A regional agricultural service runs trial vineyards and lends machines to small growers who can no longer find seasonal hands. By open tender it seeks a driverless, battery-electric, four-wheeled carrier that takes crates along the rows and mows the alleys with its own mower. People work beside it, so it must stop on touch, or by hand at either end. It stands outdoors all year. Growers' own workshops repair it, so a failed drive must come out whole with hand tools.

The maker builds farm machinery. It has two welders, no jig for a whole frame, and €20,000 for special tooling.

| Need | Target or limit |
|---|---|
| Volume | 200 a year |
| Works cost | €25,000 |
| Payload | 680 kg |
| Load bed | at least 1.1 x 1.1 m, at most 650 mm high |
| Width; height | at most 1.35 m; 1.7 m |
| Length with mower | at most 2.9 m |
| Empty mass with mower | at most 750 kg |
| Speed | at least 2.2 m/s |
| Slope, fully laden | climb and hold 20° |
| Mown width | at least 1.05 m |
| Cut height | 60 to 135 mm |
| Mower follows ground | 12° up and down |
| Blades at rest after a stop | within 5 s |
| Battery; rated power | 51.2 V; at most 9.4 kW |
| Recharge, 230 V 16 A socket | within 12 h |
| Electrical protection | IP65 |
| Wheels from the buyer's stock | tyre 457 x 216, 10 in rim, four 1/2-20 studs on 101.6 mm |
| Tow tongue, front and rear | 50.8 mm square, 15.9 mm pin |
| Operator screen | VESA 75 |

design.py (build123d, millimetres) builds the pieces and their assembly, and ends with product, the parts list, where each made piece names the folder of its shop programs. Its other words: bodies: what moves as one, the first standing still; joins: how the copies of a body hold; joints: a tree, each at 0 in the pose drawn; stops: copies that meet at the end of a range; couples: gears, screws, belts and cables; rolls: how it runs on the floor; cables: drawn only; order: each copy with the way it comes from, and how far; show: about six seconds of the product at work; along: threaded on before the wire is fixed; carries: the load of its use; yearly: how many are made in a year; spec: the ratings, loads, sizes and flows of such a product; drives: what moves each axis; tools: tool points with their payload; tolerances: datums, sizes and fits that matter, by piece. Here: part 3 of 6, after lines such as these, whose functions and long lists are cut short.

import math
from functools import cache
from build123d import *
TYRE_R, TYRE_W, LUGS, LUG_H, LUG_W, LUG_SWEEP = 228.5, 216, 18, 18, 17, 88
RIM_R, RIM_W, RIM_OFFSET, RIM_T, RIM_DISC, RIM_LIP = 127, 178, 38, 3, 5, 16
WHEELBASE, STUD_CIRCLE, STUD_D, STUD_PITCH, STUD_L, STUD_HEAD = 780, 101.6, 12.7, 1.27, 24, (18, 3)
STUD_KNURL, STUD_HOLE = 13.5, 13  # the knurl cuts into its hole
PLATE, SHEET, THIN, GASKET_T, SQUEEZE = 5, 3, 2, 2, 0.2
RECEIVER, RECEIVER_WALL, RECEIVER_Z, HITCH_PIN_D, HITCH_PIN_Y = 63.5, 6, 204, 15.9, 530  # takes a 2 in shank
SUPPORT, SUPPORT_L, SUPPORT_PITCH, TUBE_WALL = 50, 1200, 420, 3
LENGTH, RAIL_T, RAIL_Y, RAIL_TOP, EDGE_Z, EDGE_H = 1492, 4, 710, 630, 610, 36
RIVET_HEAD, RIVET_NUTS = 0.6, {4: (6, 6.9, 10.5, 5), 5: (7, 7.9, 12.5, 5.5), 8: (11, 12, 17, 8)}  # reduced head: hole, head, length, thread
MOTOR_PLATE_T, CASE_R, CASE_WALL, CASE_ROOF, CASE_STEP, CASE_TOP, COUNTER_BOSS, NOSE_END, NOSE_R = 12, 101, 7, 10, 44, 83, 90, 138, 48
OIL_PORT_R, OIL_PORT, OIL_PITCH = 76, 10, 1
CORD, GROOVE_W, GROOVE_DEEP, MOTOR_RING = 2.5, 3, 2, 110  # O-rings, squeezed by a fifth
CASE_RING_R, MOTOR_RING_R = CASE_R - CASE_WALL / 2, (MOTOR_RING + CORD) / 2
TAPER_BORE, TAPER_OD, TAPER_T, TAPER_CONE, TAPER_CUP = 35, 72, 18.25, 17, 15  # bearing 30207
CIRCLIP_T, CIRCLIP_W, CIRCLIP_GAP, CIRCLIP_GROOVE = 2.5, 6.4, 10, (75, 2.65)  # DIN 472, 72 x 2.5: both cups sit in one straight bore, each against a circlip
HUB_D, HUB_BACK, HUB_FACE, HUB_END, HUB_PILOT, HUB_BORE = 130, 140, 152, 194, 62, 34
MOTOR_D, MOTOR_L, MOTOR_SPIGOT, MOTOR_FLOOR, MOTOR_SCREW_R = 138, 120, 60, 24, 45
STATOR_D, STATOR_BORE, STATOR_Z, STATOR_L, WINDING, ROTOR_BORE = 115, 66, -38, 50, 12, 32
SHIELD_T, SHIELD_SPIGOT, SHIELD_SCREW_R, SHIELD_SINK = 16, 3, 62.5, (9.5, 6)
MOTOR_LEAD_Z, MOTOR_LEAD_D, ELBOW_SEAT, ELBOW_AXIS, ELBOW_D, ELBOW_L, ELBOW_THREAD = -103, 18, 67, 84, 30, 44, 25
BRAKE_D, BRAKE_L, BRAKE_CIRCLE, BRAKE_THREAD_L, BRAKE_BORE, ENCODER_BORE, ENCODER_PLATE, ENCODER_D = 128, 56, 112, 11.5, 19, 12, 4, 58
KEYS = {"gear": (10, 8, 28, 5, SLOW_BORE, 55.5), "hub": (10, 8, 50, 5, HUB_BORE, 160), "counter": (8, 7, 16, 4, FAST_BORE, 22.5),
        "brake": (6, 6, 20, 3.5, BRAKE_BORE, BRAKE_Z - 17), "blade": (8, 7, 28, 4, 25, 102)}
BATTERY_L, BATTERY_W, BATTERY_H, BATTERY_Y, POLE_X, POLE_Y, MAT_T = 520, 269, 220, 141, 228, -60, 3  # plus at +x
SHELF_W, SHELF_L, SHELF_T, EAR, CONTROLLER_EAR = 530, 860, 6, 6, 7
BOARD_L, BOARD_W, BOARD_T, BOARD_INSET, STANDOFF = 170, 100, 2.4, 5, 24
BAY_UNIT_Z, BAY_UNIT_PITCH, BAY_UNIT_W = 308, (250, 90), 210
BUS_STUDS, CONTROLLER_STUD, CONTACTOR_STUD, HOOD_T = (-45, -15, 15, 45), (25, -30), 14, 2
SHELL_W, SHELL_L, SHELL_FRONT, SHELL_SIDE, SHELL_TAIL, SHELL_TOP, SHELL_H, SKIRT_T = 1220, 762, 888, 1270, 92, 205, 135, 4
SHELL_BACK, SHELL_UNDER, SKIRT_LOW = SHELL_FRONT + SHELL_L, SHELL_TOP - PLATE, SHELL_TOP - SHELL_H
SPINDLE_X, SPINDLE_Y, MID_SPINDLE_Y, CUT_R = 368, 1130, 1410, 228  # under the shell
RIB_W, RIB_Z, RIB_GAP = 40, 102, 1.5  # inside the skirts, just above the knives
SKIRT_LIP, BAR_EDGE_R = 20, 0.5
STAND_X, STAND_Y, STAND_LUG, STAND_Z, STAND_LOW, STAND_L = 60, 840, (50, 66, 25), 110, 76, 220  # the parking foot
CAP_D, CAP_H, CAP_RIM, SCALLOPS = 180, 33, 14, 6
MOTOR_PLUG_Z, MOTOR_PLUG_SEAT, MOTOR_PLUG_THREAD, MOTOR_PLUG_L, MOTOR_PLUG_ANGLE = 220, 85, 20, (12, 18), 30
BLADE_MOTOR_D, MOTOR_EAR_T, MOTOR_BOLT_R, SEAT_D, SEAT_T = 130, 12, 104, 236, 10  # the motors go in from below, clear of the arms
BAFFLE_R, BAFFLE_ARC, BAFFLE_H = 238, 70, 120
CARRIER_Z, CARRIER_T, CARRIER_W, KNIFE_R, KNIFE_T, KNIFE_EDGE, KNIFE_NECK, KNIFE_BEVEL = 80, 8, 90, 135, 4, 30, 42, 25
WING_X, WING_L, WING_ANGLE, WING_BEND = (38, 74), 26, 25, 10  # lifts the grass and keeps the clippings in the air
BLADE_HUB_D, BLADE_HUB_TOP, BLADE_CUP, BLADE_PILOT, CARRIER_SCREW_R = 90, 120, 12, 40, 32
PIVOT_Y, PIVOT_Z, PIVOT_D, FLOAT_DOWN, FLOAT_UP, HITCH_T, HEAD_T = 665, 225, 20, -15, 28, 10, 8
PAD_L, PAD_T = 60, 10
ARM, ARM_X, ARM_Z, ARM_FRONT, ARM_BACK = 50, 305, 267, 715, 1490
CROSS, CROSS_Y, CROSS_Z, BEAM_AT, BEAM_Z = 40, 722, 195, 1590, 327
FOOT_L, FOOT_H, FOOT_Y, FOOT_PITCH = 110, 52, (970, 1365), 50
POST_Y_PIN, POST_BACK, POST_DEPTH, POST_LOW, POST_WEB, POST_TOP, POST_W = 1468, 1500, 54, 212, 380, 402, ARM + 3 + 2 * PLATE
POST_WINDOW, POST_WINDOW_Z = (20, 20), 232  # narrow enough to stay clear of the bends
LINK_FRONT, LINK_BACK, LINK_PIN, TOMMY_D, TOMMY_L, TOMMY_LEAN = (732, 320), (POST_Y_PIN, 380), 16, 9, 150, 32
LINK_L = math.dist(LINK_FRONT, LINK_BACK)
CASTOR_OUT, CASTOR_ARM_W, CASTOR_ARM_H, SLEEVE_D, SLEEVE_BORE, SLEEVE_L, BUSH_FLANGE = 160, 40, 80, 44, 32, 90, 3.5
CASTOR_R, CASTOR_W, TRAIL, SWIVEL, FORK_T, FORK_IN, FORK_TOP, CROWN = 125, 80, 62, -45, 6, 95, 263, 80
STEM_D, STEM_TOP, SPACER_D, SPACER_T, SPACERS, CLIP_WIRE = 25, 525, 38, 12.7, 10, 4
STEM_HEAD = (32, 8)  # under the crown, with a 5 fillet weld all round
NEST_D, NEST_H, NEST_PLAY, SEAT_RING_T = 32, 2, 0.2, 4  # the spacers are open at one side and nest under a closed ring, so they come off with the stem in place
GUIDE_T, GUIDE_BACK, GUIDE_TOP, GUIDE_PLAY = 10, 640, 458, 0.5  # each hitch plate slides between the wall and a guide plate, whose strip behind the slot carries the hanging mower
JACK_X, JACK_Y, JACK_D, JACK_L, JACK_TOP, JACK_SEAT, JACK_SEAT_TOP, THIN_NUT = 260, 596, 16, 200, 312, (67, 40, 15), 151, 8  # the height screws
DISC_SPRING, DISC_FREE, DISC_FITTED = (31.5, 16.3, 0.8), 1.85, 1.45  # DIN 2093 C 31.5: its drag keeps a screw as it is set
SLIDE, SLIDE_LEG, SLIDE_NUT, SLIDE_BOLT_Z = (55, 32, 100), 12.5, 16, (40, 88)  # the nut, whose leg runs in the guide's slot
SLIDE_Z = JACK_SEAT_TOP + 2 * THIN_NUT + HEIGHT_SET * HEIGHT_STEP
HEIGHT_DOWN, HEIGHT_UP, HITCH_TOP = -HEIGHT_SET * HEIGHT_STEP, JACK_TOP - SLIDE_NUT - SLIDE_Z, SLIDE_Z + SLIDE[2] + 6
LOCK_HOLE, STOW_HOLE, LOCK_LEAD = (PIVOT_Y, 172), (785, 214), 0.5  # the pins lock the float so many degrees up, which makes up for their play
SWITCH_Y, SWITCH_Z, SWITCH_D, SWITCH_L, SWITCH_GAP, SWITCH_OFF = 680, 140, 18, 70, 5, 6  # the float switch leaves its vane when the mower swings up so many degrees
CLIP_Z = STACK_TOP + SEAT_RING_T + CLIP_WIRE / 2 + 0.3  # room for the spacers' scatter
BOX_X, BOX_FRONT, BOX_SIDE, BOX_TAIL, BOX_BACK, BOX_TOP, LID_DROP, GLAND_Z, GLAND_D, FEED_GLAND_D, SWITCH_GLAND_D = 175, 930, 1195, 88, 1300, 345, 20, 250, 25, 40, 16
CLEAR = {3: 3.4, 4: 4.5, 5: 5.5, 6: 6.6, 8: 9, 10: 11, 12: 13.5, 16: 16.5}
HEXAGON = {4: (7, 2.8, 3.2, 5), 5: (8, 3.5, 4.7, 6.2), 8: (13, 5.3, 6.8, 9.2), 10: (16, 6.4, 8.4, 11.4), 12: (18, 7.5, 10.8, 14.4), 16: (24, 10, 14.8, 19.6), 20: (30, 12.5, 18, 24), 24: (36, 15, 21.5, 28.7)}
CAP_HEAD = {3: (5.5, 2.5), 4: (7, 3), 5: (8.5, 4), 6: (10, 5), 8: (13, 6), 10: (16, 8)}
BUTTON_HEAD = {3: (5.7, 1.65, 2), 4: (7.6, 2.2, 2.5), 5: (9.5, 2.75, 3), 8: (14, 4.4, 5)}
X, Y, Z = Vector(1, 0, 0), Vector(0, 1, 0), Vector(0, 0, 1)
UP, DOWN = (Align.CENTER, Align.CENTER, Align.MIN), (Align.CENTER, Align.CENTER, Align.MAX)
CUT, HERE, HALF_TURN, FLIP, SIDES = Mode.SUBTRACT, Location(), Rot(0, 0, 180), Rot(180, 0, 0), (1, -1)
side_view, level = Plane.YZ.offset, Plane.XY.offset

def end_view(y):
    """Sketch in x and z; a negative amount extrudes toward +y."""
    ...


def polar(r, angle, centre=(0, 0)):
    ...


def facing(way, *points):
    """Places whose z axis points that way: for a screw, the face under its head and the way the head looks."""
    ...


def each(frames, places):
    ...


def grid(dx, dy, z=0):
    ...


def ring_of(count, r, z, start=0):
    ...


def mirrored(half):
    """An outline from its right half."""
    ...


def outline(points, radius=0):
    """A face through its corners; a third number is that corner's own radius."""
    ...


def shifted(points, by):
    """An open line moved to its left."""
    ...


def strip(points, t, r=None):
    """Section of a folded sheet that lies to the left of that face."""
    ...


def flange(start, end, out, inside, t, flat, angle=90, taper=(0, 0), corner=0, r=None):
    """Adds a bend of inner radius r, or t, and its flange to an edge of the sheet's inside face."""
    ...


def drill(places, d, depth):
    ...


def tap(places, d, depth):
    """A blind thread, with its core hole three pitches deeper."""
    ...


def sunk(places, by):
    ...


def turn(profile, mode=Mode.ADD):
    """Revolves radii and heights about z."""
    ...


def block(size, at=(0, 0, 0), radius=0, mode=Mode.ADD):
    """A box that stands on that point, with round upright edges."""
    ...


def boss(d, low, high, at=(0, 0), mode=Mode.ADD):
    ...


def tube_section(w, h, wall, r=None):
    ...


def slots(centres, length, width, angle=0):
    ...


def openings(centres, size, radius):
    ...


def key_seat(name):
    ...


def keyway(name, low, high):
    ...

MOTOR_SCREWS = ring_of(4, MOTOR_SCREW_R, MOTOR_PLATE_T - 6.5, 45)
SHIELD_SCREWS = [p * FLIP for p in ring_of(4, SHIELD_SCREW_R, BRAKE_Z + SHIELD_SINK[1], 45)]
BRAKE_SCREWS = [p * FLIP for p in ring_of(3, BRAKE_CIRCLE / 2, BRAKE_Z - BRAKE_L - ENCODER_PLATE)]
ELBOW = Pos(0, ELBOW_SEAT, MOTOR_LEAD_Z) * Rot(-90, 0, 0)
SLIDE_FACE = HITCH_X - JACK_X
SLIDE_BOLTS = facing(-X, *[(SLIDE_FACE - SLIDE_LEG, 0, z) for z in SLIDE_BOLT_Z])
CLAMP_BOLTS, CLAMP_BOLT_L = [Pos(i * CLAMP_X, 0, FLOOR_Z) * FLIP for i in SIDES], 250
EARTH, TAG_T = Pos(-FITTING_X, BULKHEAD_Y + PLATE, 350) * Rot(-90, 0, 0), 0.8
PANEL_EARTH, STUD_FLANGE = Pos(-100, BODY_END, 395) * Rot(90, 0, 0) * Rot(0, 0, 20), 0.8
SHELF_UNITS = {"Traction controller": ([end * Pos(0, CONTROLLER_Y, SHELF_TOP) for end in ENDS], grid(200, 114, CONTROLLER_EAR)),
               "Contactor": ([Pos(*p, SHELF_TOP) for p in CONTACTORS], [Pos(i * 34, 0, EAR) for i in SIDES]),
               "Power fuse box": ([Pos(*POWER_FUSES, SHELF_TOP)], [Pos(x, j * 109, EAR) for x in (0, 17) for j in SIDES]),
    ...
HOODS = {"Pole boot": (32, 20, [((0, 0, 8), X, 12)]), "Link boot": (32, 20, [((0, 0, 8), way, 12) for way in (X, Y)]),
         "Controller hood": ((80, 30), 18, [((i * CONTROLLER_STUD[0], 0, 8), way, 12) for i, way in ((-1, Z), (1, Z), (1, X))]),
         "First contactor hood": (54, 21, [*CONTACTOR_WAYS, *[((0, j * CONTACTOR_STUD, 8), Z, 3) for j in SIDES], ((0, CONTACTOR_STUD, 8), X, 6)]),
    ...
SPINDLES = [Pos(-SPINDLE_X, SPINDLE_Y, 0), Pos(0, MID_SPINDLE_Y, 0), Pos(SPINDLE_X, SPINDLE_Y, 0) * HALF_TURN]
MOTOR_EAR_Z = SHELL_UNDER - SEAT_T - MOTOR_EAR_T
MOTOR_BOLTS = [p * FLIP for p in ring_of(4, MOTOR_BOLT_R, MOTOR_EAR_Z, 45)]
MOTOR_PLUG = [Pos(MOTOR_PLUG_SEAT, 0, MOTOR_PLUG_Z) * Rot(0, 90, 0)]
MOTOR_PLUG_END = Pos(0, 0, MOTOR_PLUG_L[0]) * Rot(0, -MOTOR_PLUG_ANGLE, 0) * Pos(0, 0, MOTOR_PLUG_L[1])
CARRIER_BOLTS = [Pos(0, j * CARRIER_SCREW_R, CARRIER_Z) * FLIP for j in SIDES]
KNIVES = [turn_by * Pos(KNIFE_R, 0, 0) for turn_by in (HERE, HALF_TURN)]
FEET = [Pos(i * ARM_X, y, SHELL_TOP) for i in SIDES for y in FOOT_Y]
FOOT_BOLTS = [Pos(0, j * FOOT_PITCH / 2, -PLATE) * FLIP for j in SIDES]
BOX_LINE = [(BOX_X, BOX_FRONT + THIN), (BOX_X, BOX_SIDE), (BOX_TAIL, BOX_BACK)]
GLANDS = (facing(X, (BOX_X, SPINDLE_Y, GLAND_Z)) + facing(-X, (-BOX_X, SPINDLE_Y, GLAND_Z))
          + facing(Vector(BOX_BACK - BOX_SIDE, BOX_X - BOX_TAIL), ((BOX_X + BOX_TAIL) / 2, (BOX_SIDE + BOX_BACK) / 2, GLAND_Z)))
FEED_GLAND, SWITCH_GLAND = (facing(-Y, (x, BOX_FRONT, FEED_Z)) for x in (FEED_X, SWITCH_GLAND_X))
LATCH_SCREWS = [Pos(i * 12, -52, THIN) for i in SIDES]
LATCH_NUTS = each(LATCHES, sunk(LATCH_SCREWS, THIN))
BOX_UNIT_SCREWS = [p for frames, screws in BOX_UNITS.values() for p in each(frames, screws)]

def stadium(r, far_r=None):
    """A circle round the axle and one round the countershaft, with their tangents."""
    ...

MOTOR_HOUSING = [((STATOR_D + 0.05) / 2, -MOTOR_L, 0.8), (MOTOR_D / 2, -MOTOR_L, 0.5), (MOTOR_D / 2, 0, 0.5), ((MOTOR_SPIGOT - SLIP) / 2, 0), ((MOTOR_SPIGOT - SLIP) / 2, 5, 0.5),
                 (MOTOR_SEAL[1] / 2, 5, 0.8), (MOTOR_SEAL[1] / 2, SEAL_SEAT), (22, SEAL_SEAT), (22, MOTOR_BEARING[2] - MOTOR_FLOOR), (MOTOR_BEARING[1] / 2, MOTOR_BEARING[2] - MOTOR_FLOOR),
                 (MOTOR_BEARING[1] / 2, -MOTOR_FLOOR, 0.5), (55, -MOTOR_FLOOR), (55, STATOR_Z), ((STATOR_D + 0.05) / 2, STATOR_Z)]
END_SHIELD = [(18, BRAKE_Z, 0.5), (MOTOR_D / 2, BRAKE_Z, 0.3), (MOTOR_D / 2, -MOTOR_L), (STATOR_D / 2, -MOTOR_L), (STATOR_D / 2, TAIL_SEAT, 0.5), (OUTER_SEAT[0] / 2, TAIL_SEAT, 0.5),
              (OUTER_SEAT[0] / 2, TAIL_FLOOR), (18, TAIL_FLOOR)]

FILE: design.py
ELBOW_FACE = sunk([ELBOW], ELBOW_SEAT - MOTOR_D / 2)


def make_motor_housing():
    with BuildPart() as housing:
        turn(MOTOR_HOUSING)
        tap(sunk(MOTOR_SCREWS, MOTOR_PLATE_T - 6.5), 6, 13)
        tap(sunk(SHIELD_SCREWS, SHIELD_T - SHIELD_SINK[1]), 5, 13)
        drill(ELBOW_FACE, ELBOW_D, MOTOR_D / 2 - ELBOW_SEAT)
        drill([ELBOW], ELBOW_THREAD, 14)
    return housing.part


def make_end_shield():
    with BuildPart() as shield:
        turn(END_SHIELD)
        drill(SHIELD_SCREWS, CLEAR[5], SHIELD_T)
        drill(sunk(SHIELD_SCREWS, -SHIELD_SINK[1]), *SHIELD_SINK)
        tap(sunk(BRAKE_SCREWS, BRAKE_L + ENCODER_PLATE), 6, BRAKE_THREAD_L)
    return shield.part


# ---------------------------------------------------------------- mower

SHELL_LINE = [(SHELL_W / 2, SHELL_FRONT + SKIRT_T), (SHELL_W / 2, SHELL_SIDE), (SHELL_TAIL, SHELL_BACK)]


def make_shell_top():
    with BuildPart() as top:
        extrude(level(SHELL_UNDER) * outline(mirrored([(SHELL_W / 2, SHELL_FRONT, 2), *SHELL_LINE[1:]]), 2 * SKIRT_T), amount=PLATE)
        drill(each(SPINDLES, [Pos(0, 0, SHELL_TOP)]), CAP_D + 2, PLATE)
        drill(each(FEET, FOOT_BOLTS), CLEAR[10] + 1, PLATE)
        drill(sunk(BOX_UNIT_SCREWS, EAR), 5, PLATE)
    return top.part


SKIRT_H, SKIRT_BEND, SKIRT_LINE = SHELL_UNDER - SKIRT_LOW, 1.5 * SKIRT_T, shifted(mirrored(SHELL_LINE), SKIRT_T / 2)  # along the bar's middle


def make_shell_skirt():
    """Of round-edged flat bar."""
    with BuildPart() as skirt:
        with BuildLine(level(SKIRT_LOW + SKIRT_H / 2)) as path:
            FilletPolyline(*SKIRT_LINE, radius=SKIRT_BEND)
        with BuildSketch(Plane(path.line @ 0, X, Y)) as section:
            RectangleRounded(SKIRT_T, SKIRT_H, BAR_EDGE_R)
        sweep(section.sketch, path.line)
    return skirt.part


def make_front_skirt():
    with BuildPart() as skirt:
        extrude(side_view(0) * strip([(-SKIRT_LIP, 0), (SKIRT_T, 0), (SKIRT_T, SHELL_UNDER - SKIRT_LOW)], SKIRT_T), amount=SHELL_W / 2, both=True)
    return skirt.part


FRONT_RIB_L = SHELL_W - 2 * (SKIRT_T + RIB_GAP)
SIDE_RIB_LINE = [(SHELL_W / 2, SHELL_FRONT + SKIRT_T + RIB_W), SHELL_LINE[1], [b + 0.05 * (a - b) for a, b in zip(*SHELL_LINE[1:])]]
RIB_MIDDLE = [Vector(p) for p in shifted(SIDE_RIB_LINE, SKIRT_T + RIB_W / 2)]
RIB_DRAINS = [Pos(a + (b - a) * share + Z * PLATE / 2) for a, b in zip(RIB_MIDDLE, RIB_MIDDLE[1:]) for share in (0.2, 0.8)]


def make_front_rib():
    """Of round-edged flat bar."""
    with BuildPart() as rib:
        block((FRONT_RIB_L, RIB_W, PLATE), (0, RIB_W / 2, 0))
        fillet(rib.edges().filter_by(Axis.X), BAR_EDGE_R)
    return rib.part


def make_side_rib():
    with BuildPart() as rib:
        extrude(strip(shifted(SIDE_RIB_LINE, SKIRT_T), RIB_W, 10), amount=PLATE / 2, both=True)
        drill(RIB_DRAINS, CLEAR[6], PLATE)
    return rib.part


STAND_LUG_END = SHELL_FRONT - STAND_Y


def make_stand_lug():
    with BuildPart() as lug:
        block(STAND_LUG, (0, STAND_LUG_END - STAND_LUG[1] / 2, -STAND_LUG[2] / 2))
        drill([Pos(0, 0, STAND_LUG[2] / 2)], 16, STAND_LUG[2])
    return lug.part


def make_baffle():
    with BuildPart() as baffle:
        revolve(Plane.XZ * outline([(BAFFLE_R, -BAFFLE_H), (BAFFLE_R + SHEET, -BAFFLE_H), (BAFFLE_R + SHEET, 0), (BAFFLE_R, 0)]), Axis.Z, BAFFLE_ARC)
    return baffle.part


def make_motor_seat():
    with BuildPart() as seat:
        boss(SEAT_D, 0, SEAT_T)
        boss(CAP_D + 0.6, 0, SEAT_T, mode=CUT)
        drill(ring_of(4, MOTOR_BOLT_R, SEAT_T, 45), 8, SEAT_T)
    return seat.part


CARRIER_TOP = CARRIER_Z + CARRIER_T
BLADE_BORE = KEYS["blade"][4]
BLADE_HUB = [(BLADE_BORE / 2, CARRIER_Z + 2, 0.5), (BLADE_PILOT / 2 - 0.15, CARRIER_Z + 2, 0.5), (BLADE_PILOT / 2 - 0.15, CARRIER_TOP), (BLADE_HUB_D / 2, CARRIER_TOP, 1),
             (BLADE_HUB_D / 2, BLADE_HUB_TOP + BLADE_CUP, 0.5), (BLADE_HUB_D / 2 - 4, BLADE_HUB_TOP + BLADE_CUP, 0.5), (BLADE_HUB_D / 2 - 4, BLADE_HUB_TOP), (BLADE_BORE / 2, BLADE_HUB_TOP, 0.8)]


def make_blade_hub():
    """Its cup overlaps the motor's nose and keeps grass off the shaft"""
    with BuildPart() as hub:
        turn(BLADE_HUB)
        keyway("blade", CARRIER_Z, BLADE_HUB_TOP)
        tap(sunk(CARRIER_BOLTS, CARRIER_T), 10, 20)
    return hub.part


def make_blade_carrier():
    x = KNIFE_R + 24
    with BuildPart() as carrier:
        extrude(level(CARRIER_Z) * outline(mirrored([(25, -CARRIER_W / 2 - 3, 40), (x, -22, 16), (x, 22, 16), (25, CARRIER_W / 2 + 3, 40)])), amount=CARRIER_T)
        boss(BLADE_PILOT, CARRIER_Z, CARRIER_TOP, mode=CUT)
        drill(CARRIER_BOLTS, CLEAR[10], CARRIER_T)
        drill(each(KNIVES, [Pos(0, 0, CARRIER_TOP)]), 12.3, CARRIER_T)
    return carrier.part


KNIFE_PIN, KNIFE_LAND, KNIFE_TIP = 18, 0.5, CUT_R - KNIFE_R


def knife_blank():
    """Its tip is an arc about its pin, so it stays inside the cutting circle however it swings."""
    neck = KNIFE_NECK / 2
    with BuildPart() as blank:
        extrude(outline([(-neck, -neck, neck - 2), (24, -neck, 8), (38, -KNIFE_EDGE), (KNIFE_TIP + 1, -KNIFE_EDGE), (KNIFE_TIP + 1, neck), (-neck, neck, neck - 2)]), amount=KNIFE_T)
        boss(2 * KNIFE_TIP, 0, KNIFE_T, mode=Mode.INTERSECT)
        flange(*[(x, neck, KNIFE_T) for x in WING_X], Y, Z, KNIFE_T, WING_L, WING_ANGLE, corner=5, r=WING_BEND)
        boss(KNIFE_PIN + 0.4, 0, KNIFE_T, mode=CUT)
    return blank.part


def make_knife():
    run = (KNIFE_T - KNIFE_LAND) / math.tan(math.radians(KNIFE_BEVEL))
    with BuildPart() as knife:
        add(knife_blank())
        extrude(side_view(0) * outline([(-KNIFE_EDGE, KNIFE_LAND), (run - KNIFE_EDGE, KNIFE_T), (-KNIFE_EDGE, KNIFE_T)]), amount=KNIFE_TIP, mode=CUT)
    return knife.part


PIVOT_SLEEVE_D, PIVOT_SLEEVE_L, PIVOT_BUSH = 38, ARM - 10, 26  # with its bushes, 2 clear of each head plate


def swung(y, z, angle):
    """Where a point of the float arm comes to lie when the arm swings up by that angle."""
    return polar(math.hypot(y - PIVOT_Y, z - PIVOT_Z), math.degrees(math.atan2(z - PIVOT_Z, y - PIVOT_Y)) + angle, (PIVOT_Y, PIVOT_Z))


def make_hitch_plate():
    low, high, front, tail, under = ARM_Z - ARM / 2 - PAD_T, ARM_Z + ARM / 2, ARM_FRONT - PAD_T, JACK_Y - 22, SLIDE_Z - 10
    with BuildPart() as plate:
        vane = [(GUIDE_BACK - 6, under, 10), (GUIDE_BACK + 2, SWITCH_Z - 14, 10), (*swung(SWITCH_Y, SWITCH_Z - 14, SWITCH_OFF), 3), (*swung(SWITCH_Y, SWITCH_Z + 12, SWITCH_OFF), 5)]
        nose = [(*swung(ARM_FRONT + 35, low, FLOAT_DOWN), 3), (*swung(front - 8, low, FLOAT_DOWN), 3)]  # the arm's lower pad drops onto this
        horn = [swung(front, high - 20, FLOAT_UP), swung(front, high + 1, FLOAT_UP)]  # and its front pad rises against this
        shape = [(tail, under, 8), *vane, (PIVOT_Y + 45, 180, 30), *nose, (PIVOT_Y + 26, PIVOT_Z + 28), *horn, (GUIDE_BACK + 15, HITCH_TOP, 20), (tail, HITCH_TOP, 8)]
        extrude(side_view(0) * outline(shape), amount=HITCH_T)
        drill(facing(-X, (0, PIVOT_Y, PIVOT_Z)), PIVOT_SLEEVE_D + 0.3, HITCH_T)
        drill(facing(-X, (0, *swung(*LOCK_HOLE, LOCK_LEAD))), CLEAR[16], HITCH_T)
        drill(facing(-X, *[(0, JACK_Y, SLIDE_Z + z) for z in SLIDE_BOLT_Z]), 12, HITCH_T)
    return plate.part


SLIDE_CORNER, SLIDE_HOLE = 4, 12.2


def make_slide_block():
    back, leg = SLIDE_FACE - SLIDE[0], SLIDE_FACE - SLIDE_LEG
    with BuildPart() as slide:
        shape = [(back, 0), (SLIDE_FACE, 0), (SLIDE_FACE, SLIDE[2]), (leg, SLIDE[2]), (leg, SLIDE_NUT, SLIDE_CORNER), (back, SLIDE_NUT)]
        extrude(end_view(0) * outline(shape), amount=SLIDE[1] / 2, both=True)
        drill([Pos(0, 0, SLIDE_NUT)], JACK_D, SLIDE_NUT)
        drill(SLIDE_BOLTS, SLIDE_HOLE, SLIDE_LEG)
    return slide.part


def sleeve_profile(d, bore, length, chamfer=0.8):
    return [(bore / 2, 0, chamfer), (d / 2, 0, chamfer), (d / 2, length, chamfer), (bore / 2, length, chamfer)]

PIVOT_SLEEVE, CASTOR_SLEEVE = sleeve_profile(PIVOT_SLEEVE_D, PIVOT_BUSH, PIVOT_SLEEVE_L), sleeve_profile(SLEEVE_D, SLEEVE_BORE, SLEEVE_L)
SPACER_BORE = STEM_D + 0.5
NEST = [(SPACER_BORE / 2, NEST_H + NEST_PLAY), (NEST_D / 2 + NEST_PLAY, NEST_H + NEST_PLAY), (NEST_D / 2 + NEST_PLAY, 0, 0.2), (SPACER_D / 2, 0, 0.5)]
SPACER = [*NEST, (SPACER_D / 2, SPACER_T, 0.5), (NEST_D / 2, SPACER_T), (NEST_D / 2, SPACER_T + NEST_H, 0.2), (SPACER_BORE / 2, SPACER_T + NEST_H)]
SEAT_RING = [*NEST, (SPACER_D / 2, SEAT_RING_T, 0.3), (SPACER_BORE / 2, SEAT_RING_T)]
STEM_SEAT = FORK_TOP - FORK_T
STEM = [(0, STEM_SEAT - STEM_HEAD[1]), (STEM_HEAD[0] / 2, STEM_SEAT - STEM_HEAD[1], 1), (STEM_HEAD[0] / 2, STEM_SEAT), (STEM_D / 2 - 0.04, STEM_SEAT), (STEM_D / 2 - 0.04, STEM_TOP, 2), (0, STEM_TOP)]


def make_pivot_sleeve():
    with BuildPart() as sleeve:
        turn(PIVOT_SLEEVE)
    return sleeve.part


def make_head_plate():
    y, z = LINK_FRONT
    with BuildPart() as plate:
        shape = [(PIVOT_Y - 36, PIVOT_Z - 30, 25), *[(SWITCH_Y + j * 18, SWITCH_Z - 20, 16) for j in (-1, 1)], (CROSS_Y - 22, CROSS_Z - 30, 20), (CROSS_Y + 34, CROSS_Z - 30, 15),
                 (870, ARM_Z - 18, 6), (870, ARM_Z + 18, 6), (y + 16, z + 28, 25), (y - 24, z + 24, 20), (PIVOT_Y - 36, PIVOT_Z + 28, 30)]
        extrude(side_view(0) * outline(shape), amount=HEAD_T)
        drill(facing(-X, (0, PIVOT_Y, PIVOT_Z)), PIVOT_D + 0.3, HEAD_T)
        drill(facing(-X, (0, y, z)), CLEAR[LINK_PIN], HEAD_T)
        drill(facing(-X, (0, *LOCK_HOLE), (0, *STOW_HOLE)), CLEAR[16], HEAD_T)
        drill(facing(-X, (0, SWITCH_Y, SWITCH_Z)), SWITCH_D + 0.5, HEAD_T)
    return plate.part


def make_float_arm():
    with BuildPart() as arm:
        extrude(end_view(ARM_FRONT) * tube_section(ARM, ARM, TUBE_WALL), amount=ARM_FRONT - ARM_BACK)
        drill(facing(X, (ARM / 2, POST_Y_PIN, 0)), CLEAR[LINK_PIN], ARM)
    return arm.part


def make_stop_pad():
    with BuildPart() as pad:
        block((ARM, PAD_L, PAD_T))
    return pad.part


CROSS_L = 2 * (ARM_X - ARM / 2 - HEAD_T)


def make_cross_tube():
    with BuildPart() as tube:
        extrude(side_view(0) * tube_section(CROSS, CROSS, TUBE_WALL), amount=CROSS_L / 2, both=True)
    return tube.part


def make_foot():
    x = ARM / 2 + RAIL_T
    with BuildPart() as foot:
        extrude(end_view(FOOT_L / 2) * strip([(-x, FOOT_H), (-x, 0), (x, 0), (x, FOOT_H)], RAIL_T), amount=FOOT_L)
        drill(sunk(FOOT_BOLTS, PLATE), CLEAR[10], RAIL_T)
    return foot.part


def make_post():
    x, front = POST_W / 2, POST_BACK - POST_DEPTH
    with BuildPart() as post:
        extrude(level(POST_LOW) * strip(mirrored([(x, front), (x, POST_BACK)]), PLATE), amount=POST_TOP - POST_LOW)
        block((2 * x, 12, POST_TOP - POST_WEB), (0, POST_BACK - 6, POST_WEB), mode=CUT)
        fillet(post.edges().filter_by(Axis.X).group_by(Axis.Y)[0] + post.edges().filter_by(Axis.X).group_by(Axis.Z)[-1].group_by(Axis.Y)[-1], 20)
        drill(facing(X, (x, POST_Y_PIN, ARM_Z), (x, *LINK_BACK)), CLEAR[LINK_PIN], 2 * x)
        extrude(end_view(POST_BACK) * openings([(0, POST_WINDOW_Z)], POST_WINDOW, 5), amount=PLATE, mode=CUT)
    return post.part


CASTOR_ARM_L, COPE_AT = CASTOR_OUT * math.sqrt(2), 12


def make_castor_arm():
    """From the sleeve's axis along +x to the post, which it meets at 45 degrees."""
    with BuildPart() as arm:
        extrude(side_view(COPE_AT) * tube_section(CASTOR_ARM_W, CASTOR_ARM_H, TUBE_WALL), amount=CASTOR_ARM_L + CASTOR_ARM_W)
        split(bisect_by=Plane((CASTOR_ARM_L, 0, 0), z_dir=(1, -1, 0)), keep=Keep.BOTTOM)
        boss(SLEEVE_D, -CASTOR_ARM_H, CASTOR_ARM_H, mode=CUT)
    return arm.part


BEAM_HALF = ARM_X + BEAM_AT - POST_BACK - CASTOR_ARM_W / math.sqrt(2)


def make_crossbeam():
    with BuildPart() as beam:
        extrude(side_view(0) * tube_section(CROSS, CROSS, TUBE_WALL), amount=BEAM_HALF + CROSS, both=True)
        for i in SIDES:
            split(bisect_by=Plane((i * BEAM_HALF, 0, 0), z_dir=(i, -1, 0)), keep=Keep.BOTTOM)
    return beam.part


def make_castor_sleeve():
    with BuildPart() as sleeve:
        turn(CASTOR_SLEEVE)
        drill(facing(X, (SLEEVE_D / 2, 0, SLEEVE_L / 2)), 6, SLEEVE_D / 2)
    return sleeve.part


FORK_BEND = 8


def make_fork():
    x, knee, low = FORK_IN / 2 + FORK_T, FORK_TOP - 32, CASTOR_R - 24
    with BuildPart() as fork:
        extrude(end_view(TRAIL + CROWN) * strip([(x, low), (x, FORK_TOP), (-x, FORK_TOP), (-x, low)], FORK_T, FORK_BEND), amount=TRAIL + 2 * CROWN)
        shape = [(-CROWN / 2, FORK_TOP + 1), (-CROWN / 2, knee, 20), (TRAIL - 16, low + 1, 18), (TRAIL + 32, low + 1, 18), (CROWN / 2, knee, 20), (CROWN / 2, FORK_TOP + 1)]
        extrude(side_view(0) * outline(shape), amount=x, both=True, mode=Mode.INTERSECT)
        drill([Pos(0, 0, FORK_TOP)], STEM_D + 0.3, FORK_T)
        drill(facing(X, (x, TRAIL, CASTOR_R)), CLEAR[12] - 1, 2 * x)
    return fork.part


def make_stem():
    with BuildPart() as stem:
        turn(STEM)
        drill(facing(X, (STEM_D, 0, CLIP_Z)), CLIP_WIRE + 1, 2 * STEM_D)
    return stem.part


def make_height_spacer():
    with BuildPart() as spacer:
        turn(SPACER)
        block((SPACER_D, SPACER_BORE, SPACER_T + NEST_H), (SPACER_D / 2, 0, 0), mode=CUT)
    return spacer.part


def make_seat_ring():
    with BuildPart() as ring:
        turn(SEAT_RING)
    return ring.part


def make_box_wall():
    with BuildPart() as wall:
        extrude(level(SHELL_TOP) * strip(mirrored(BOX_LINE), THIN), amount=BOX_TOP - SHELL_TOP)
        drill(GLANDS, GLAND_D + 0.4, THIN)
        drill(LATCH_NUTS, RIVET_NUTS[4][0], THIN)
    return wall.part


def make_box_front():
    with BuildPart() as front:
        block((2 * BOX_X, THIN, BOX_TOP - SHELL_TOP), (0, BOX_FRONT + THIN / 2, SHELL_TOP))
        drill(FEED_GLAND, FEED_GLAND_D + 0.4, THIN)
        drill(SWITCH_GLAND, SWITCH_GLAND_D + 0.4, THIN)
        drill(facing(-Y, *[(i * (BOX_X - 20), BOX_FRONT, SHELL_TOP) for i in SIDES]), 10, THIN)  # drains
    return front.part


def make_box_lid():
    corners = [Vector(*p, BOX_TOP) for p in mirrored([(BOX_X, BOX_FRONT), *BOX_LINE[1:]])]
    ways = [(b - a).normalized() for a, b in zip(corners, corners[1:] + corners[:1])]
    edges = [(a + way * 1.5, b - way * 1.5) for a, b, way in zip(corners, corners[1:] + corners[:1], ways)]
    with BuildPart() as lid:
        extrude(level(BOX_TOP) * outline([(p.X, p.Y) for edge in edges for p in edge]), amount=THIN)
        for (a, b), way in zip(edges, ways):
            flange(a, b, way.cross(Z), -Z, THIN, LID_DROP - THIN)
    return lid.part


# ---------------------------------------------------------------- bought: fasteners

def hexagon(across, low, high, mode=Mode.ADD):
    extrude(level(low) * outline([polar(across / math.sqrt(3), 60 * k) for k in range(6)]), amount=high - low, mode=mode)


@cache
def make_cap_screw(d, length):
    head, key = CAP_HEAD[d]
    with BuildPart() as screw:
        turn([(0, -length), (d / 2, -length, 0.5), (d / 2, 0), (head / 2, 0), (head / 2, d, 0.1 * d), (0, d)])
        hexagon(key, 0.45 * d, d, CUT)
    return screw.part


@cache
def make_button_screw(d, length):
    head, high, key = BUTTON_HEAD[d]
    with BuildPart() as screw:
        turn([(0, -length), (d / 2, -length, 0.5), (d / 2, 0), (head / 2, 0), (head / 2, 0.15 * high), (0.42 * head, 0.6 * high), (0.62 * key, high), (0, high)])
        hexagon(key, 0.4 * high, high, CUT)
    return screw.part


@cache
def make_hex_bolt(d, length):
    across, high = HEXAGON[d][:2]
    with BuildPart() as bolt:
        hexagon(across, 0, high)
        turn([(0, -length), (d / 2, -length, 0.6), (d / 2, 0), (0, 0)])
    return bolt.part


@cache
def make_nut(d, locking=True):
    across, _, high, with_insert = HEXAGON[d]
    with BuildPart() as nut:
        hexagon(across, 0, high)
        if locking:
            turn([(0, high), (0.47 * across, high), (0.4 * across, with_insert), (0, with_insert)])
        boss(d, 0, with_insert, mode=CUT)
    return nut.part


@cache
def make_ring(bore, d, length):
    """A washer, or a ring of a bearing, standing on z = 0."""
    with BuildPart() as ring:
        boss(d, 0, length)
        boss(bore, 0, length, mode=CUT)
    return ring.part


def make_inner_ring(bore, d, width):
    return make_ring(bore, bore + 0.32 * (d - bore), width)


def make_outer_ring(bore, d, width):
    return make_ring(bore + 0.32 * (d - bore) + 0.5, d, width)


@cache
def make_pin(d, length):
    with BuildPart() as pin:
        turn([(0, 0), (d / 2, 0, 0.1 * d), (d / 2, length, 0.1 * d), (0, length)])
    return pin.part


def make_clamp_bolt():
    with BuildPart() as bolt:
        turn([(0, -CLAMP_BOLT_L), (4, -CLAMP_BOLT_L, 0.6), (4, 0), (10, 0), (10, 1), (7, 3.3), (3, 4.5), (0, 4.5)])
        block((8.2, 8.2, PLATE), (0, 0, -PLATE), 0.5)
    return bolt.part


def make_rivet_nut(d):
    """As it is before setting; its head seats on z = 0."""
    hole, head, length, thread = RIVET_NUTS[d]
    r, low, neck = hole / 2 - 0.05, RIVET_HEAD - length, 0.56 * d
    with BuildPart() as nut:
        turn([(d / 2, low), (r, low, 0.4), (r, 0), (head / 2, 0), (head / 2, RIVET_HEAD), (neck, RIVET_HEAD), (neck, low + thread), (d / 2, low + thread)])
    return nut.part


def make_earth_stud():
    with BuildPart() as stud:
        turn([(0, 0), (3.25, 0), (3.25, STUD_FLANGE), (2.5, STUD_FLANGE), (2.5, 10, 0.4), (0, 10)])
    return stud.part


def make_earth_tag():
    with BuildPart() as tag:
        boss(9.5, 0, TAG_T)
        block((4.5, 8, TAG_T), (0, 7, 0))
        with Locations(Pos(0, 10, 3) * Rot(-90, 0, 0)):
            Cylinder(2.8, 11, align=UP)
        boss(5.3, 0, TAG_T, mode=CUT)
    return tag.part


@cache
def make_key(name):
    width, height, length = KEYS[name][:3]
    with BuildPart() as key:
        extrude(Plane.YZ * slots([(0, 0)], length, width, 90), amount=height)
    return key.part


@cache
def make_bush(bore, d, length, rim, rim_t):
    """Sintered, flanged; the flange seats on z = 0."""
    with BuildPart() as bush:
        turn([(bore / 2 + 0.02, rim_t - length, 0.5), (d / 2, rim_t - length, 0.5), (d / 2, 0), (rim / 2, 0), (rim / 2, rim_t), (bore / 2 + 0.02, rim_t, 0.5)])
    return bush.part


@cache
def make_clip(shaft):
    """R-clip in a cross hole along x: one leg straight, the other round the shaft."""
    r = shaft / 2 + CLIP_WIRE / 2 + 0.05
    with BuildPart() as clip:
        with BuildLine() as wire:
            FilletPolyline((-r - 9, 0), (r + 44, 0), (r + 44, 20), (r + 14, 20), (r + 4, 6), (0.41 * r, r), (-0.41 * r, r), (-r - 1, 0.41 * r + 1), radius=4.5)
        sweep(Plane((-r - 9, 0, 0), z_dir=X) * Face(Wire.make_circle(CLIP_WIRE / 2)), wire.line)
    return clip.part


PIVOT_GRIP, HITCH_GRIP = ARM + 2 * HEAD_T, RECEIVER


def make_hitch_pin(grip):
    with BuildPart() as pin:
        turn([(0, -grip - 14), (HITCH_PIN_D / 2, -grip - 14, 2), (HITCH_PIN_D / 2, 0), (12, 0), (12, 10, 1), (0, 10)])
        with Locations(Pos(0, 0, 25) * Rot(0, 90, 0)):
            Torus(19, 4.5)
        drill(facing(X, (HITCH_PIN_D, 0, -grip - 3)), CLIP_WIRE + 1, 2 * HITCH_PIN_D)
    return pin.part


def make_circlip():
    """As it sits in its groove."""
    r = CIRCLIP_GROOVE[0] / 2
    with BuildPart() as clip:
        boss(2 * r, 0, CIRCLIP_T)
        boss(2 * (r - 0.8 * CIRCLIP_W), 0, CIRCLIP_T, (0.2 * CIRCLIP_W, 0), CUT)
        block((6, CIRCLIP_GAP + 12, CIRCLIP_T), (r - 4.8, 0, 0))  # lugs
        block((20, CIRCLIP_GAP, CIRCLIP_T), (r, 0, 0), mode=CUT)
        drill([Pos(r - 4.8, j * (CIRCLIP_GAP / 2 + 3), CIRCLIP_T) for j in SIDES], 3, CIRCLIP_T)
    return clip.part


def make_disc_spring():
    """Unloaded; its outer edge stands on z = 0."""
    d, bore, t = DISC_SPRING
    with BuildPart() as spring:
        turn([(d / 2, 0), (d / 2, t), (bore / 2, DISC_FREE), (bore / 2, DISC_FREE - t)])
    return spring.part


def make_knife_bolt():
    with BuildPart() as bolt:
        hexagon(27, 0, 5)
        turn([(0, -29), (6, -29, 0.6), (6, -KNIFE_T - 0.5), (KNIFE_PIN / 2, -KNIFE_T - 0.5), (KNIFE_PIN / 2, 0), (0, 0)])
    return bolt.part


def make_wheel_stud():
    """Its knurl ends under z = 0, the hub's face, and is drawn without the crests that have cut into the hub"""
    back, (head, high) = HUB_BACK - HUB_FACE, STUD_HEAD
    with BuildPart() as stud:
        turn([(0, back), (head / 2, back), (head / 2, back + high), (STUD_HOLE / 2 + 0.02, back + high), (STUD_HOLE / 2 + 0.02, -1, 0.1), (STUD_D / 2, -1), (STUD_D / 2, STUD_L, 1), (0, STUD_L)])
    return stud.part


def make_wheel_nut():
    with BuildPart() as nut:
        hexagon(19, 0, 16)
        boss(STUD_D, 0, 16, mode=CUT)
    return nut.part


def make_plug(d, across, length, high):
    """Breather or grease nipple: a thread, a hexagon and a small head."""
    with BuildPart() as plug:
        hexagon(across, 0, 0.4 * high)
        turn([(0, -length), (d / 2, -length), (d / 2, 0), (0.3 * d, 0), (0.3 * d, 0.65 * high), (0.5 * d, 0.8 * high), (0.35 * d, high), (0, high)])
    return plug.part


def make_oil_plug():
    with BuildPart() as plug:
        turn([(0, -8), (OIL_PORT / 2, -8, 0.6), (OIL_PORT / 2, 0), (0, 0)])
        hexagon(5, -4, 0, CUT)
    return plug.part


def make_case_ring():
    path = stadium(CASE_RING_R).wire()
    with BuildPart() as ring:
        sweep(Plane(path @ 0, z_dir=path % 0) * Face(Wire.make_circle(CORD / 2)), path)
    return ring.part


def make_o_ring(r, cord):
    with BuildPart() as ring:
        Torus(r, cord / 2)
    return ring.part


def make_stand():
    """A levelling foot: pad, spanner flats and stud."""
    with BuildPart() as stand:
        turn([(0, 0), (25, 0), (25, 4), (12, 11), (8, 11), (8, 20 + STAND_L, 1.5), (0, 20 + STAND_L)])
        hexagon(19, 11, 20)
    return stand.part


def make_standoff():
    with BuildPart() as standoff:
        hexagon(5.5, 0, STANDOFF)
        boss(3, -5, 0)
        boss(3, STANDOFF - 7, STANDOFF, mode=CUT)
    return standoff.part


def make_gland(d, across, cable, thread):
    with BuildPart() as gland:
        hexagon(across, 0, 0.28 * d)
        turn([(0, -thread), (d / 2, -thread), (d / 2, 1), (across / 2 - 0.5, 1), (across / 2 - 0.5, 0.9 * d), (cable / 2 + 2, 1.2 * d), (0, 1.2 * d)])
        boss(cable + 0.5, -thread, 1.2 * d, mode=CUT)
    return gland.part


def make_elbow_gland():
    """It seats on z = 0, and its cable leaves along +y."""
    axis = ELBOW_AXIS - ELBOW_SEAT
    with BuildPart() as elbow:
        turn([(0, -9), (ELBOW_THREAD / 2, -9, 0.8), (ELBOW_THREAD / 2, 0), (ELBOW_D / 2 - 0.5, 0), (ELBOW_D / 2 - 0.5, axis + 12, 5), (0, axis + 12)])
        with Locations(Pos(0, 0, axis) * Rot(-90, 0, 0)):
            Cylinder(ELBOW_D / 2 - 3, ELBOW_L - 18, align=UP)
            with Locations((0, 0, ELBOW_L - 18)):
                Cylinder(ELBOW_D / 2, 18, align=UP)  # cap nut
            Cylinder(MOTOR_LEAD_D / 2 + 0.25, ELBOW_L, align=UP, mode=CUT)
        boss(MOTOR_LEAD_D + 1.5, -9, axis + 5, mode=CUT)
    return elbow.part


def make_grommet(hole, wall):
    """Its outer lip lies on z = 0."""
    r = hole / 2
    with BuildPart() as grommet:
        turn([(r - 2.5, 2, 0.8), (r + 3, 2, 1.2), (r + 3, 0), (r, 0), (r, -wall), (r + 1.2, -wall), (r, -wall - 2), (r - 2.5, -wall - 2, 0.8)])
    return grommet.part


def make_grommet_strip(size, r):
    """Its outer lip lies on z = 0."""
    with BuildPart() as grommet:
        for more, low, high, mode in ((3, 0, 2, Mode.ADD), (0, -PLATE, 0, Mode.ADD), (1.2, -PLATE - 1.5, -PLATE, Mode.ADD), (-2.5, -PLATE - 1.5, 2, CUT)):
            block((size[0] + 2 * more, size[1] + 2 * more, high - low), (0, 0, low), r + more, mode)
    return grommet.part


def make_thin_nut(d, across, high=6):
    with BuildPart() as nut:
        hexagon(across, 0, high)
        boss(d, 0, high, mode=CUT)
    return nut.part


# ---------------------------------------------------------------- bought: drive parts and wheels

def make_taper_cone():
    """Inner ring with its rollers; its back is at z = 0."""
    with BuildPart() as cone:
        turn([(TAPER_BORE / 2, 0, 1), (26, 0), (26, 2.5), (32.2, 3.6), (28.9, 16), (23, 16), (23, TAPER_CONE), (TAPER_BORE / 2, TAPER_CONE)])
    return cone.part


def make_taper_cup():
    with BuildPart() as cup:
        turn([(32.35, TAPER_T - TAPER_CUP), (TAPER_OD / 2, TAPER_T - TAPER_CUP), (TAPER_OD / 2, TAPER_T, 1), (28.36, TAPER_T)])
    return cup.part


def make_lip_seal(shaft, d, width):
    r = shaft / 2
    with BuildPart() as seal:
        turn([(r, 0.2 * width), (r + 2, 0), (r + 3, 0.1 * width), (r + 3, 0.7 * width), (d / 2 - 2, 0.7 * width), (d / 2 - 2, 0), (d / 2, 0, 0.5), (d / 2, width), (r, width), (r, 0.88 * width), (r + 1.4, 0.65 * width)])
    return seal.part


def make_stator():
    top, low = STATOR_Z, STATOR_Z - STATOR_L
    with BuildPart() as stator:
        turn([(STATOR_BORE / 2, low), (36, low), (36, low - WINDING, 3), (53, low - WINDING, 3), (53, low), (STATOR_D / 2, low), (STATOR_D / 2, top), (53, top), (53, top + WINDING, 3), (36, top + WINDING, 3),
              (36, top), (STATOR_BORE / 2, top)])
        with Locations((0, 0, low)):
            with PolarLocations(STATOR_BORE / 2, 12):
                Box(5, 2.5, STATOR_L, align=UP, mode=CUT)  # slot openings
    return stator.part


def make_rotor():
    with BuildPart() as rotor:
        boss(STATOR_BORE - 1.2, STATOR_Z - STATOR_L, STATOR_Z)
        boss(ROTOR_BORE, STATOR_Z - STATOR_L, STATOR_Z, mode=CUT)
    return rotor.part


def make_brake():
    """Flange, armature and coil in one closed case; it bolts down on z = 0."""
    with BuildPart() as brake:
        turn([(19, 0), (BRAKE_D / 2, 0, 0.5), (BRAKE_D / 2, BRAKE_L, 1), (19, BRAKE_L), (19, 17), (50, 17), (50, 7), (19, 7)])
        drill(ring_of(3, BRAKE_CIRCLE / 2, BRAKE_L), CLEAR[6], BRAKE_L)
    return brake.part


def make_brake_disc():
    with BuildPart() as disc:
        boss(96, 7.15, 16.85)  # released
        boss(36, 7.15, 27)
        boss(BRAKE_BORE, 0, 27, mode=CUT)
        keyway("brake", 0, 27)
    return disc.part


def make_encoder():
    """Its plate closes the back of the brake."""
    with BuildPart() as encoder:
        turn([(16, 0), (BRAKE_D / 2, 0), (BRAKE_D / 2, ENCODER_PLATE), (ENCODER_D / 2, ENCODER_PLATE), (ENCODER_D / 2, 24, 2), (0, 24), (0, 18), (16, 18)])
        drill(ring_of(3, BRAKE_CIRCLE / 2, ENCODER_PLATE), CLEAR[6], ENCODER_PLATE)
    return encoder.part


def make_rim():
    """It seats on the hub at z = 0; z points outward."""
    a, b, well, t = RIM_OFFSET - RIM_W / 2, RIM_OFFSET + RIM_W / 2, RIM_R - 19, RIM_T
    skin = [(RIM_R + RIM_LIP, a - 9), (RIM_R + RIM_LIP, a), (RIM_R, a), (RIM_R, a + 24), (well, a + 34), (well, b - 82), (well + 6, b - 76), (well + 6, b - 52), (RIM_R - 4, b - 40), (RIM_R - 4, b - 22),
            (RIM_R, b - 18), (RIM_R, b), (RIM_R + RIM_LIP, b), (RIM_R + RIM_LIP, b + 9)]
    with BuildPart() as rim:
        turn(skin + shifted(skin, t)[::-1])
        turn([(HUB_PILOT / 2, 0), (74, 0), (92, 12), (well - 1, 12), (well - 1, 12 + RIM_DISC), (91, 12 + RIM_DISC), (73, RIM_DISC), (HUB_PILOT / 2, RIM_DISC)])
        drill(ring_of(4, STUD_CIRCLE / 2, RIM_DISC, 45), STUD_D + 1, RIM_DISC)
        with Locations(Pos(well + 5, 0, b - 62) * Rot(0, -55, 0)):
            Cylinder(4, 32, align=UP)  # valve
    return rim.part


def make_tyre():
    """About z; the bars of its two halves stand half a pitch apart."""
    bead, w, crown, lip = RIM_W / 2, TYRE_W / 2, TYRE_R - LUG_H, RIM_R + RIM_LIP + 1

    def both_halves(half):
        return [(r, -z, *more) for r, z, *more in half] + half[::-1]

    with BuildPart() as bar:
        plan = [(-LUG_W / 2, -7), (LUG_W / 2 + 4, -7), (LUG_W / 2 + 0.68 * LUG_SWEEP, 52), (LUG_W / 2 + LUG_SWEEP, w + 1), (-LUG_W / 2 + LUG_SWEEP, w + 1), (-LUG_W / 2 + 0.62 * LUG_SWEEP, 58), (-LUG_W / 2, 3)]
        extrude(side_view(lip) * outline([(y - LUG_SWEEP / 2, z) for y, z in plan]), amount=TYRE_R - lip + 1)
        turn(both_halves([(crown - 4, 60), (crown - 15, w - 18), (crown - 30, w - 4), (TYRE_R - 15, w - 5), (TYRE_R - 4, 68), (TYRE_R, 30)]), Mode.INTERSECT)
    first = bar.part.rotate(Axis.Z, math.degrees(math.asin((LUG_SWEEP / 2 - 2) / TYRE_R)))
    other = first.mirror(Plane.XY).rotate(Axis.Z, 180 / LUGS)
    with BuildPart() as tyre:
        revolve(Plane.XZ * outline(both_halves([(RIM_R, bead), (lip, bead), (lip + 14, w + 1, 25), (crown - 27, w, 12), (crown - 11, w - 16), (crown - 1, 56)])), Axis.Z)
        add([b.rotate(Axis.Z, 360 * k / LUGS, transform=True) for k in range(LUGS) for b in (first, other)])
        turn(both_halves([(RIM_R - 1, bead - 12), (lip + 3, bead - 11), (lip + 20, w - 10), (crown - 32, w - 10), (crown - 18, w - 24), (crown - 9, 54)]), CUT)
    return tyre.part


def make_castor_tyre():
    r, w = CASTOR_R, CASTOR_W / 2
    ribs = [p for z in (-21, -7, 7, 21) for p in ((r, z - 1), (r - 1.5, z), (r, z + 1))]
    with BuildPart() as tyre:
        revolve(Plane.XZ * outline([(92, 4 - w), (98, -w), (r, -w, 10), *ribs, (r, w, 10), (98, w), (92, w - 4)]), Axis.Z)
    return tyre.part


def make_castor_rim():
    half = [(12.55, 40), (24, 40), (24, 20), (44, 5), (80, 5), (88, 36), (92, 36)]
    with BuildPart() as rim:
        turn([(r, -z) for r, z in half] + half[::-1])
        for p in ring_of(4, 62, 0, 45):
            boss(13, -12, 12, (p.position.X, p.position.Y))  # the bolts of its two halves
    return rim.part


def make_castor_span():
    half = [(6.1, FORK_IN / 2), (17, FORK_IN / 2), (17, 40.1), (12.5, 40.1)]
    with BuildPart() as span:
        turn([(r, -z) for r, z in half] + half[::-1])
    return span.part


def make_blade_motor():
    low, top, r, rim = BLADE_HUB_TOP + 4, SHELL_TOP + CAP_H, CAP_D / 2, SHELL_TOP + CAP_RIM
    with BuildPart() as motor:
        turn([(12.55, low), (39, low), (39, low + 11), (BLADE_MOTOR_D / 2, low + 11, 4), (BLADE_MOTOR_D / 2, MOTOR_EAR_Z), (r, MOTOR_EAR_Z), (r, rim - 6), (r - 1, rim - 5),
              (r - 2, top, 5), (58, top), (56, top - 3), (0, top - 3), (0, 140), (12.55, 140)])
        for angle in (45, -45):
            extrude(level(MOTOR_EAR_Z) * slots([(0, 0)], 2 * MOTOR_BOLT_R + 24, 36, angle), amount=MOTOR_EAR_T)
        boss(80.2, 139.9, 196.1, mode=CUT)
        for k in range(1, SCALLOPS):  # the plug takes the place of one
            extrude(Rot(0, 0, 360 * k / SCALLOPS) * (level(rim) * outline([(r, -36), (r, 36), (r - 18, 16, 6), (r - 18, -16, 6)])), amount=CAP_H, mode=CUT)
        drill(MOTOR_BOLTS, CLEAR[8], MOTOR_EAR_T)
        drill([p * FLIP for p in MOTOR_PLUG], MOTOR_PLUG_THREAD + 6, r - MOTOR_PLUG_SEAT)
        drill(MOTOR_PLUG, MOTOR_PLUG_THREAD, 11)
    return motor.part


def make_motor_plug():
    """Coupling nut and angled back shell."""
    r, nut = MOTOR_PLUG_THREAD / 2, MOTOR_PLUG_L[0] + 6
    with BuildPart() as plug:
        turn([(0, -10), (r, -10, 0.8), (r, 0), (r + 2.5, 0), (r + 2.5, nut, 1), (0, nut)])
        with Locations(MOTOR_PLUG_END):
            Cylinder(r, MOTOR_PLUG_L[1], align=DOWN)
    return plug.part


def make_blade_shaft():
    r = BLADE_BORE / 2
    with BuildPart() as shaft:
        turn([(0, CARRIER_Z + 4), (r - 0.02, CARRIER_Z + 4, 0.8), (r - 0.02, BLADE_HUB_TOP), (16, BLADE_HUB_TOP), (16, BLADE_HUB_TOP + 3.8), (r, BLADE_HUB_TOP + 3.8), (r, 140), (40, 140), (40, 196), (0, 196)])
        key_seat("blade")
        boss(12, CARRIER_Z, CARRIER_Z + 32, mode=CUT)
    return shaft.part


ROD_END_L, LINK_REACH = 150, 95


def make_link_body():
    """Along z, about its middle."""
    end = round(LINK_L / 2) - LINK_REACH - 10
    with BuildPart() as body:
        half = [(10, end), (13.5, end), (13.5, end - 30), (16, end - 45)]
        turn([(r, -z) for r, z in half] + half[::-1])
        for j in SIDES:
            hexagon(29, j * (end + 5) - 5, j * (end + 5) + 5)  # lock nuts
        boss(20, -LINK_L, LINK_L, mode=CUT)
        drill(facing(X, (16, 0, 0)), TOMMY_D + 0.1, 32)
    return body.part


def make_tommy_bar():
    """It hangs by its head, which seats on z = 0."""
    r = TOMMY_D / 2
    with BuildPart() as bar:
        turn([(0, 6 - TOMMY_L), (r + 2, 6 - TOMMY_L, 1.5), (r + 2, 12 - TOMMY_L), (r, 12 - TOMMY_L), (r, 0), (r + 2, 0), (r + 2, 6, 1.5), (0, 6)])
    return bar.part


def make_ball_end():
    """The eye's axis is x, the stud runs down -z."""
    with BuildPart() as end:
        boss(20, -ROD_END_L, -14)
        with Locations(Rot(0, 90, 0)):
            Cylinder(22, 18)
            Cylinder(13, ARM - 2)
            Cylinder(LINK_PIN / 2 + 0.05, ARM, mode=CUT)
    return end.part


def make_latch():
    """Screwed to the wall at z = 0; its hook reaches over the lid, whose underside is at y = 0."""
    with BuildPart() as latch:
        block((36, 26, THIN), (0, -52, 0), 3)
        extrude(side_view(-6) * outline([(-78, 0), (-78, 6), (-50, 13), (-24, 10), (THIN + 2, 9), (THIN + 2, -8), (THIN, -8), (THIN, 6), (-26, 6), (-30, 0)]), amount=12)
        drill(LATCH_SCREWS, CLEAR[4], THIN)
    return latch.part


# ---------------------------------------------------------------- bought: electrics and sensors

def make_battery():
    with BuildPart() as battery:
        block((BATTERY_L, BATTERY_W, BATTERY_H), radius=10)
        for j in SIDES:
            boss(20, BATTERY_H, BATTERY_H + 16, (j * POLE_X, POLE_Y))  # M8 terminals
            boss(HOODS["Pole boot"][0] - 2 * HOOD_T, BATTERY_H, BATTERY_H + 2, (j * POLE_X, POLE_Y))  # the boot is stretched over this collar
            block((66, 130, 38), (j * 168, 0, BATTERY_H - 38), 8, CUT)  # a sunk handle at each end
            block((16, 130, 12), (j * 168, 0, BATTERY_H - 12))
    return battery.part


def unit_base(size, screws):
    thickness = screws[0].position.Z
    block((*size, thickness), radius=5)
    drill(screws, CLEAR[5], thickness)


def fins(length, width, low, high, count):
    for k in range(count):
        block((length, 4, high - low), (0, (k / (count - 1) - 0.5) * (width - 4), low))


def make_bay_unit(depth):
    """Charger or converter: a finned case on two ears."""
    with BuildPart() as unit:
        unit_base((BAY_UNIT_PITCH[0] + 18, BAY_UNIT_PITCH[1] + 24), grid(*BAY_UNIT_PITCH, EAR))
        block((BAY_UNIT_W, 114, depth - 16), radius=4)
        fins(BAY_UNIT_W - 8, 114, depth - 16, depth, 9)
    return unit.part

def make_traction_controller():
    with BuildPart() as controller:
        unit_base((220, 130), SHELF_UNITS["Traction controller"][1])
        block((220, 98, 46), radius=6)
        for i in SIDES:
            boss(16, 46, 58, (i * CONTROLLER_STUD[0], CONTROLLER_STUD[1]))  # battery studs
    return controller.part


def make_contactor():
    with BuildPart() as contactor:
        unit_base((82, 26), SHELF_UNITS["Contactor"][1])
        boss(54, 0, 62)
        for j in SIDES:
            boss(12, 62, 78, (0, j * CONTACTOR_STUD))
    return contactor.part


def make_bus_bar():
    with BuildPart() as bar:
        unit_base((36, 156), SHELF_UNITS["Bus bar"][1])
        block((36, 120, 26), radius=4)
        block((20, 110, 4), (0, 0, 26))
        for y in BUS_STUDS:
            boss(12, 30, 45, (0, y))
    return bar.part


def make_hood(name):
    plan, high, ways = HOODS[name]
    with BuildPart() as hood:
        for less, mode in ((0, Mode.ADD), (HOOD_T, CUT)):
            if isinstance(plan, tuple):
                block((plan[0] - 2 * less, plan[1] - 2 * less, high - less), radius=4 + HOOD_T - less, mode=mode)
            else:
                boss(plan - 2 * less, 0, high - less, mode=mode)
        for at, way, d in ways:
            drill(facing(-way, at), d, 30)
    return hood.part
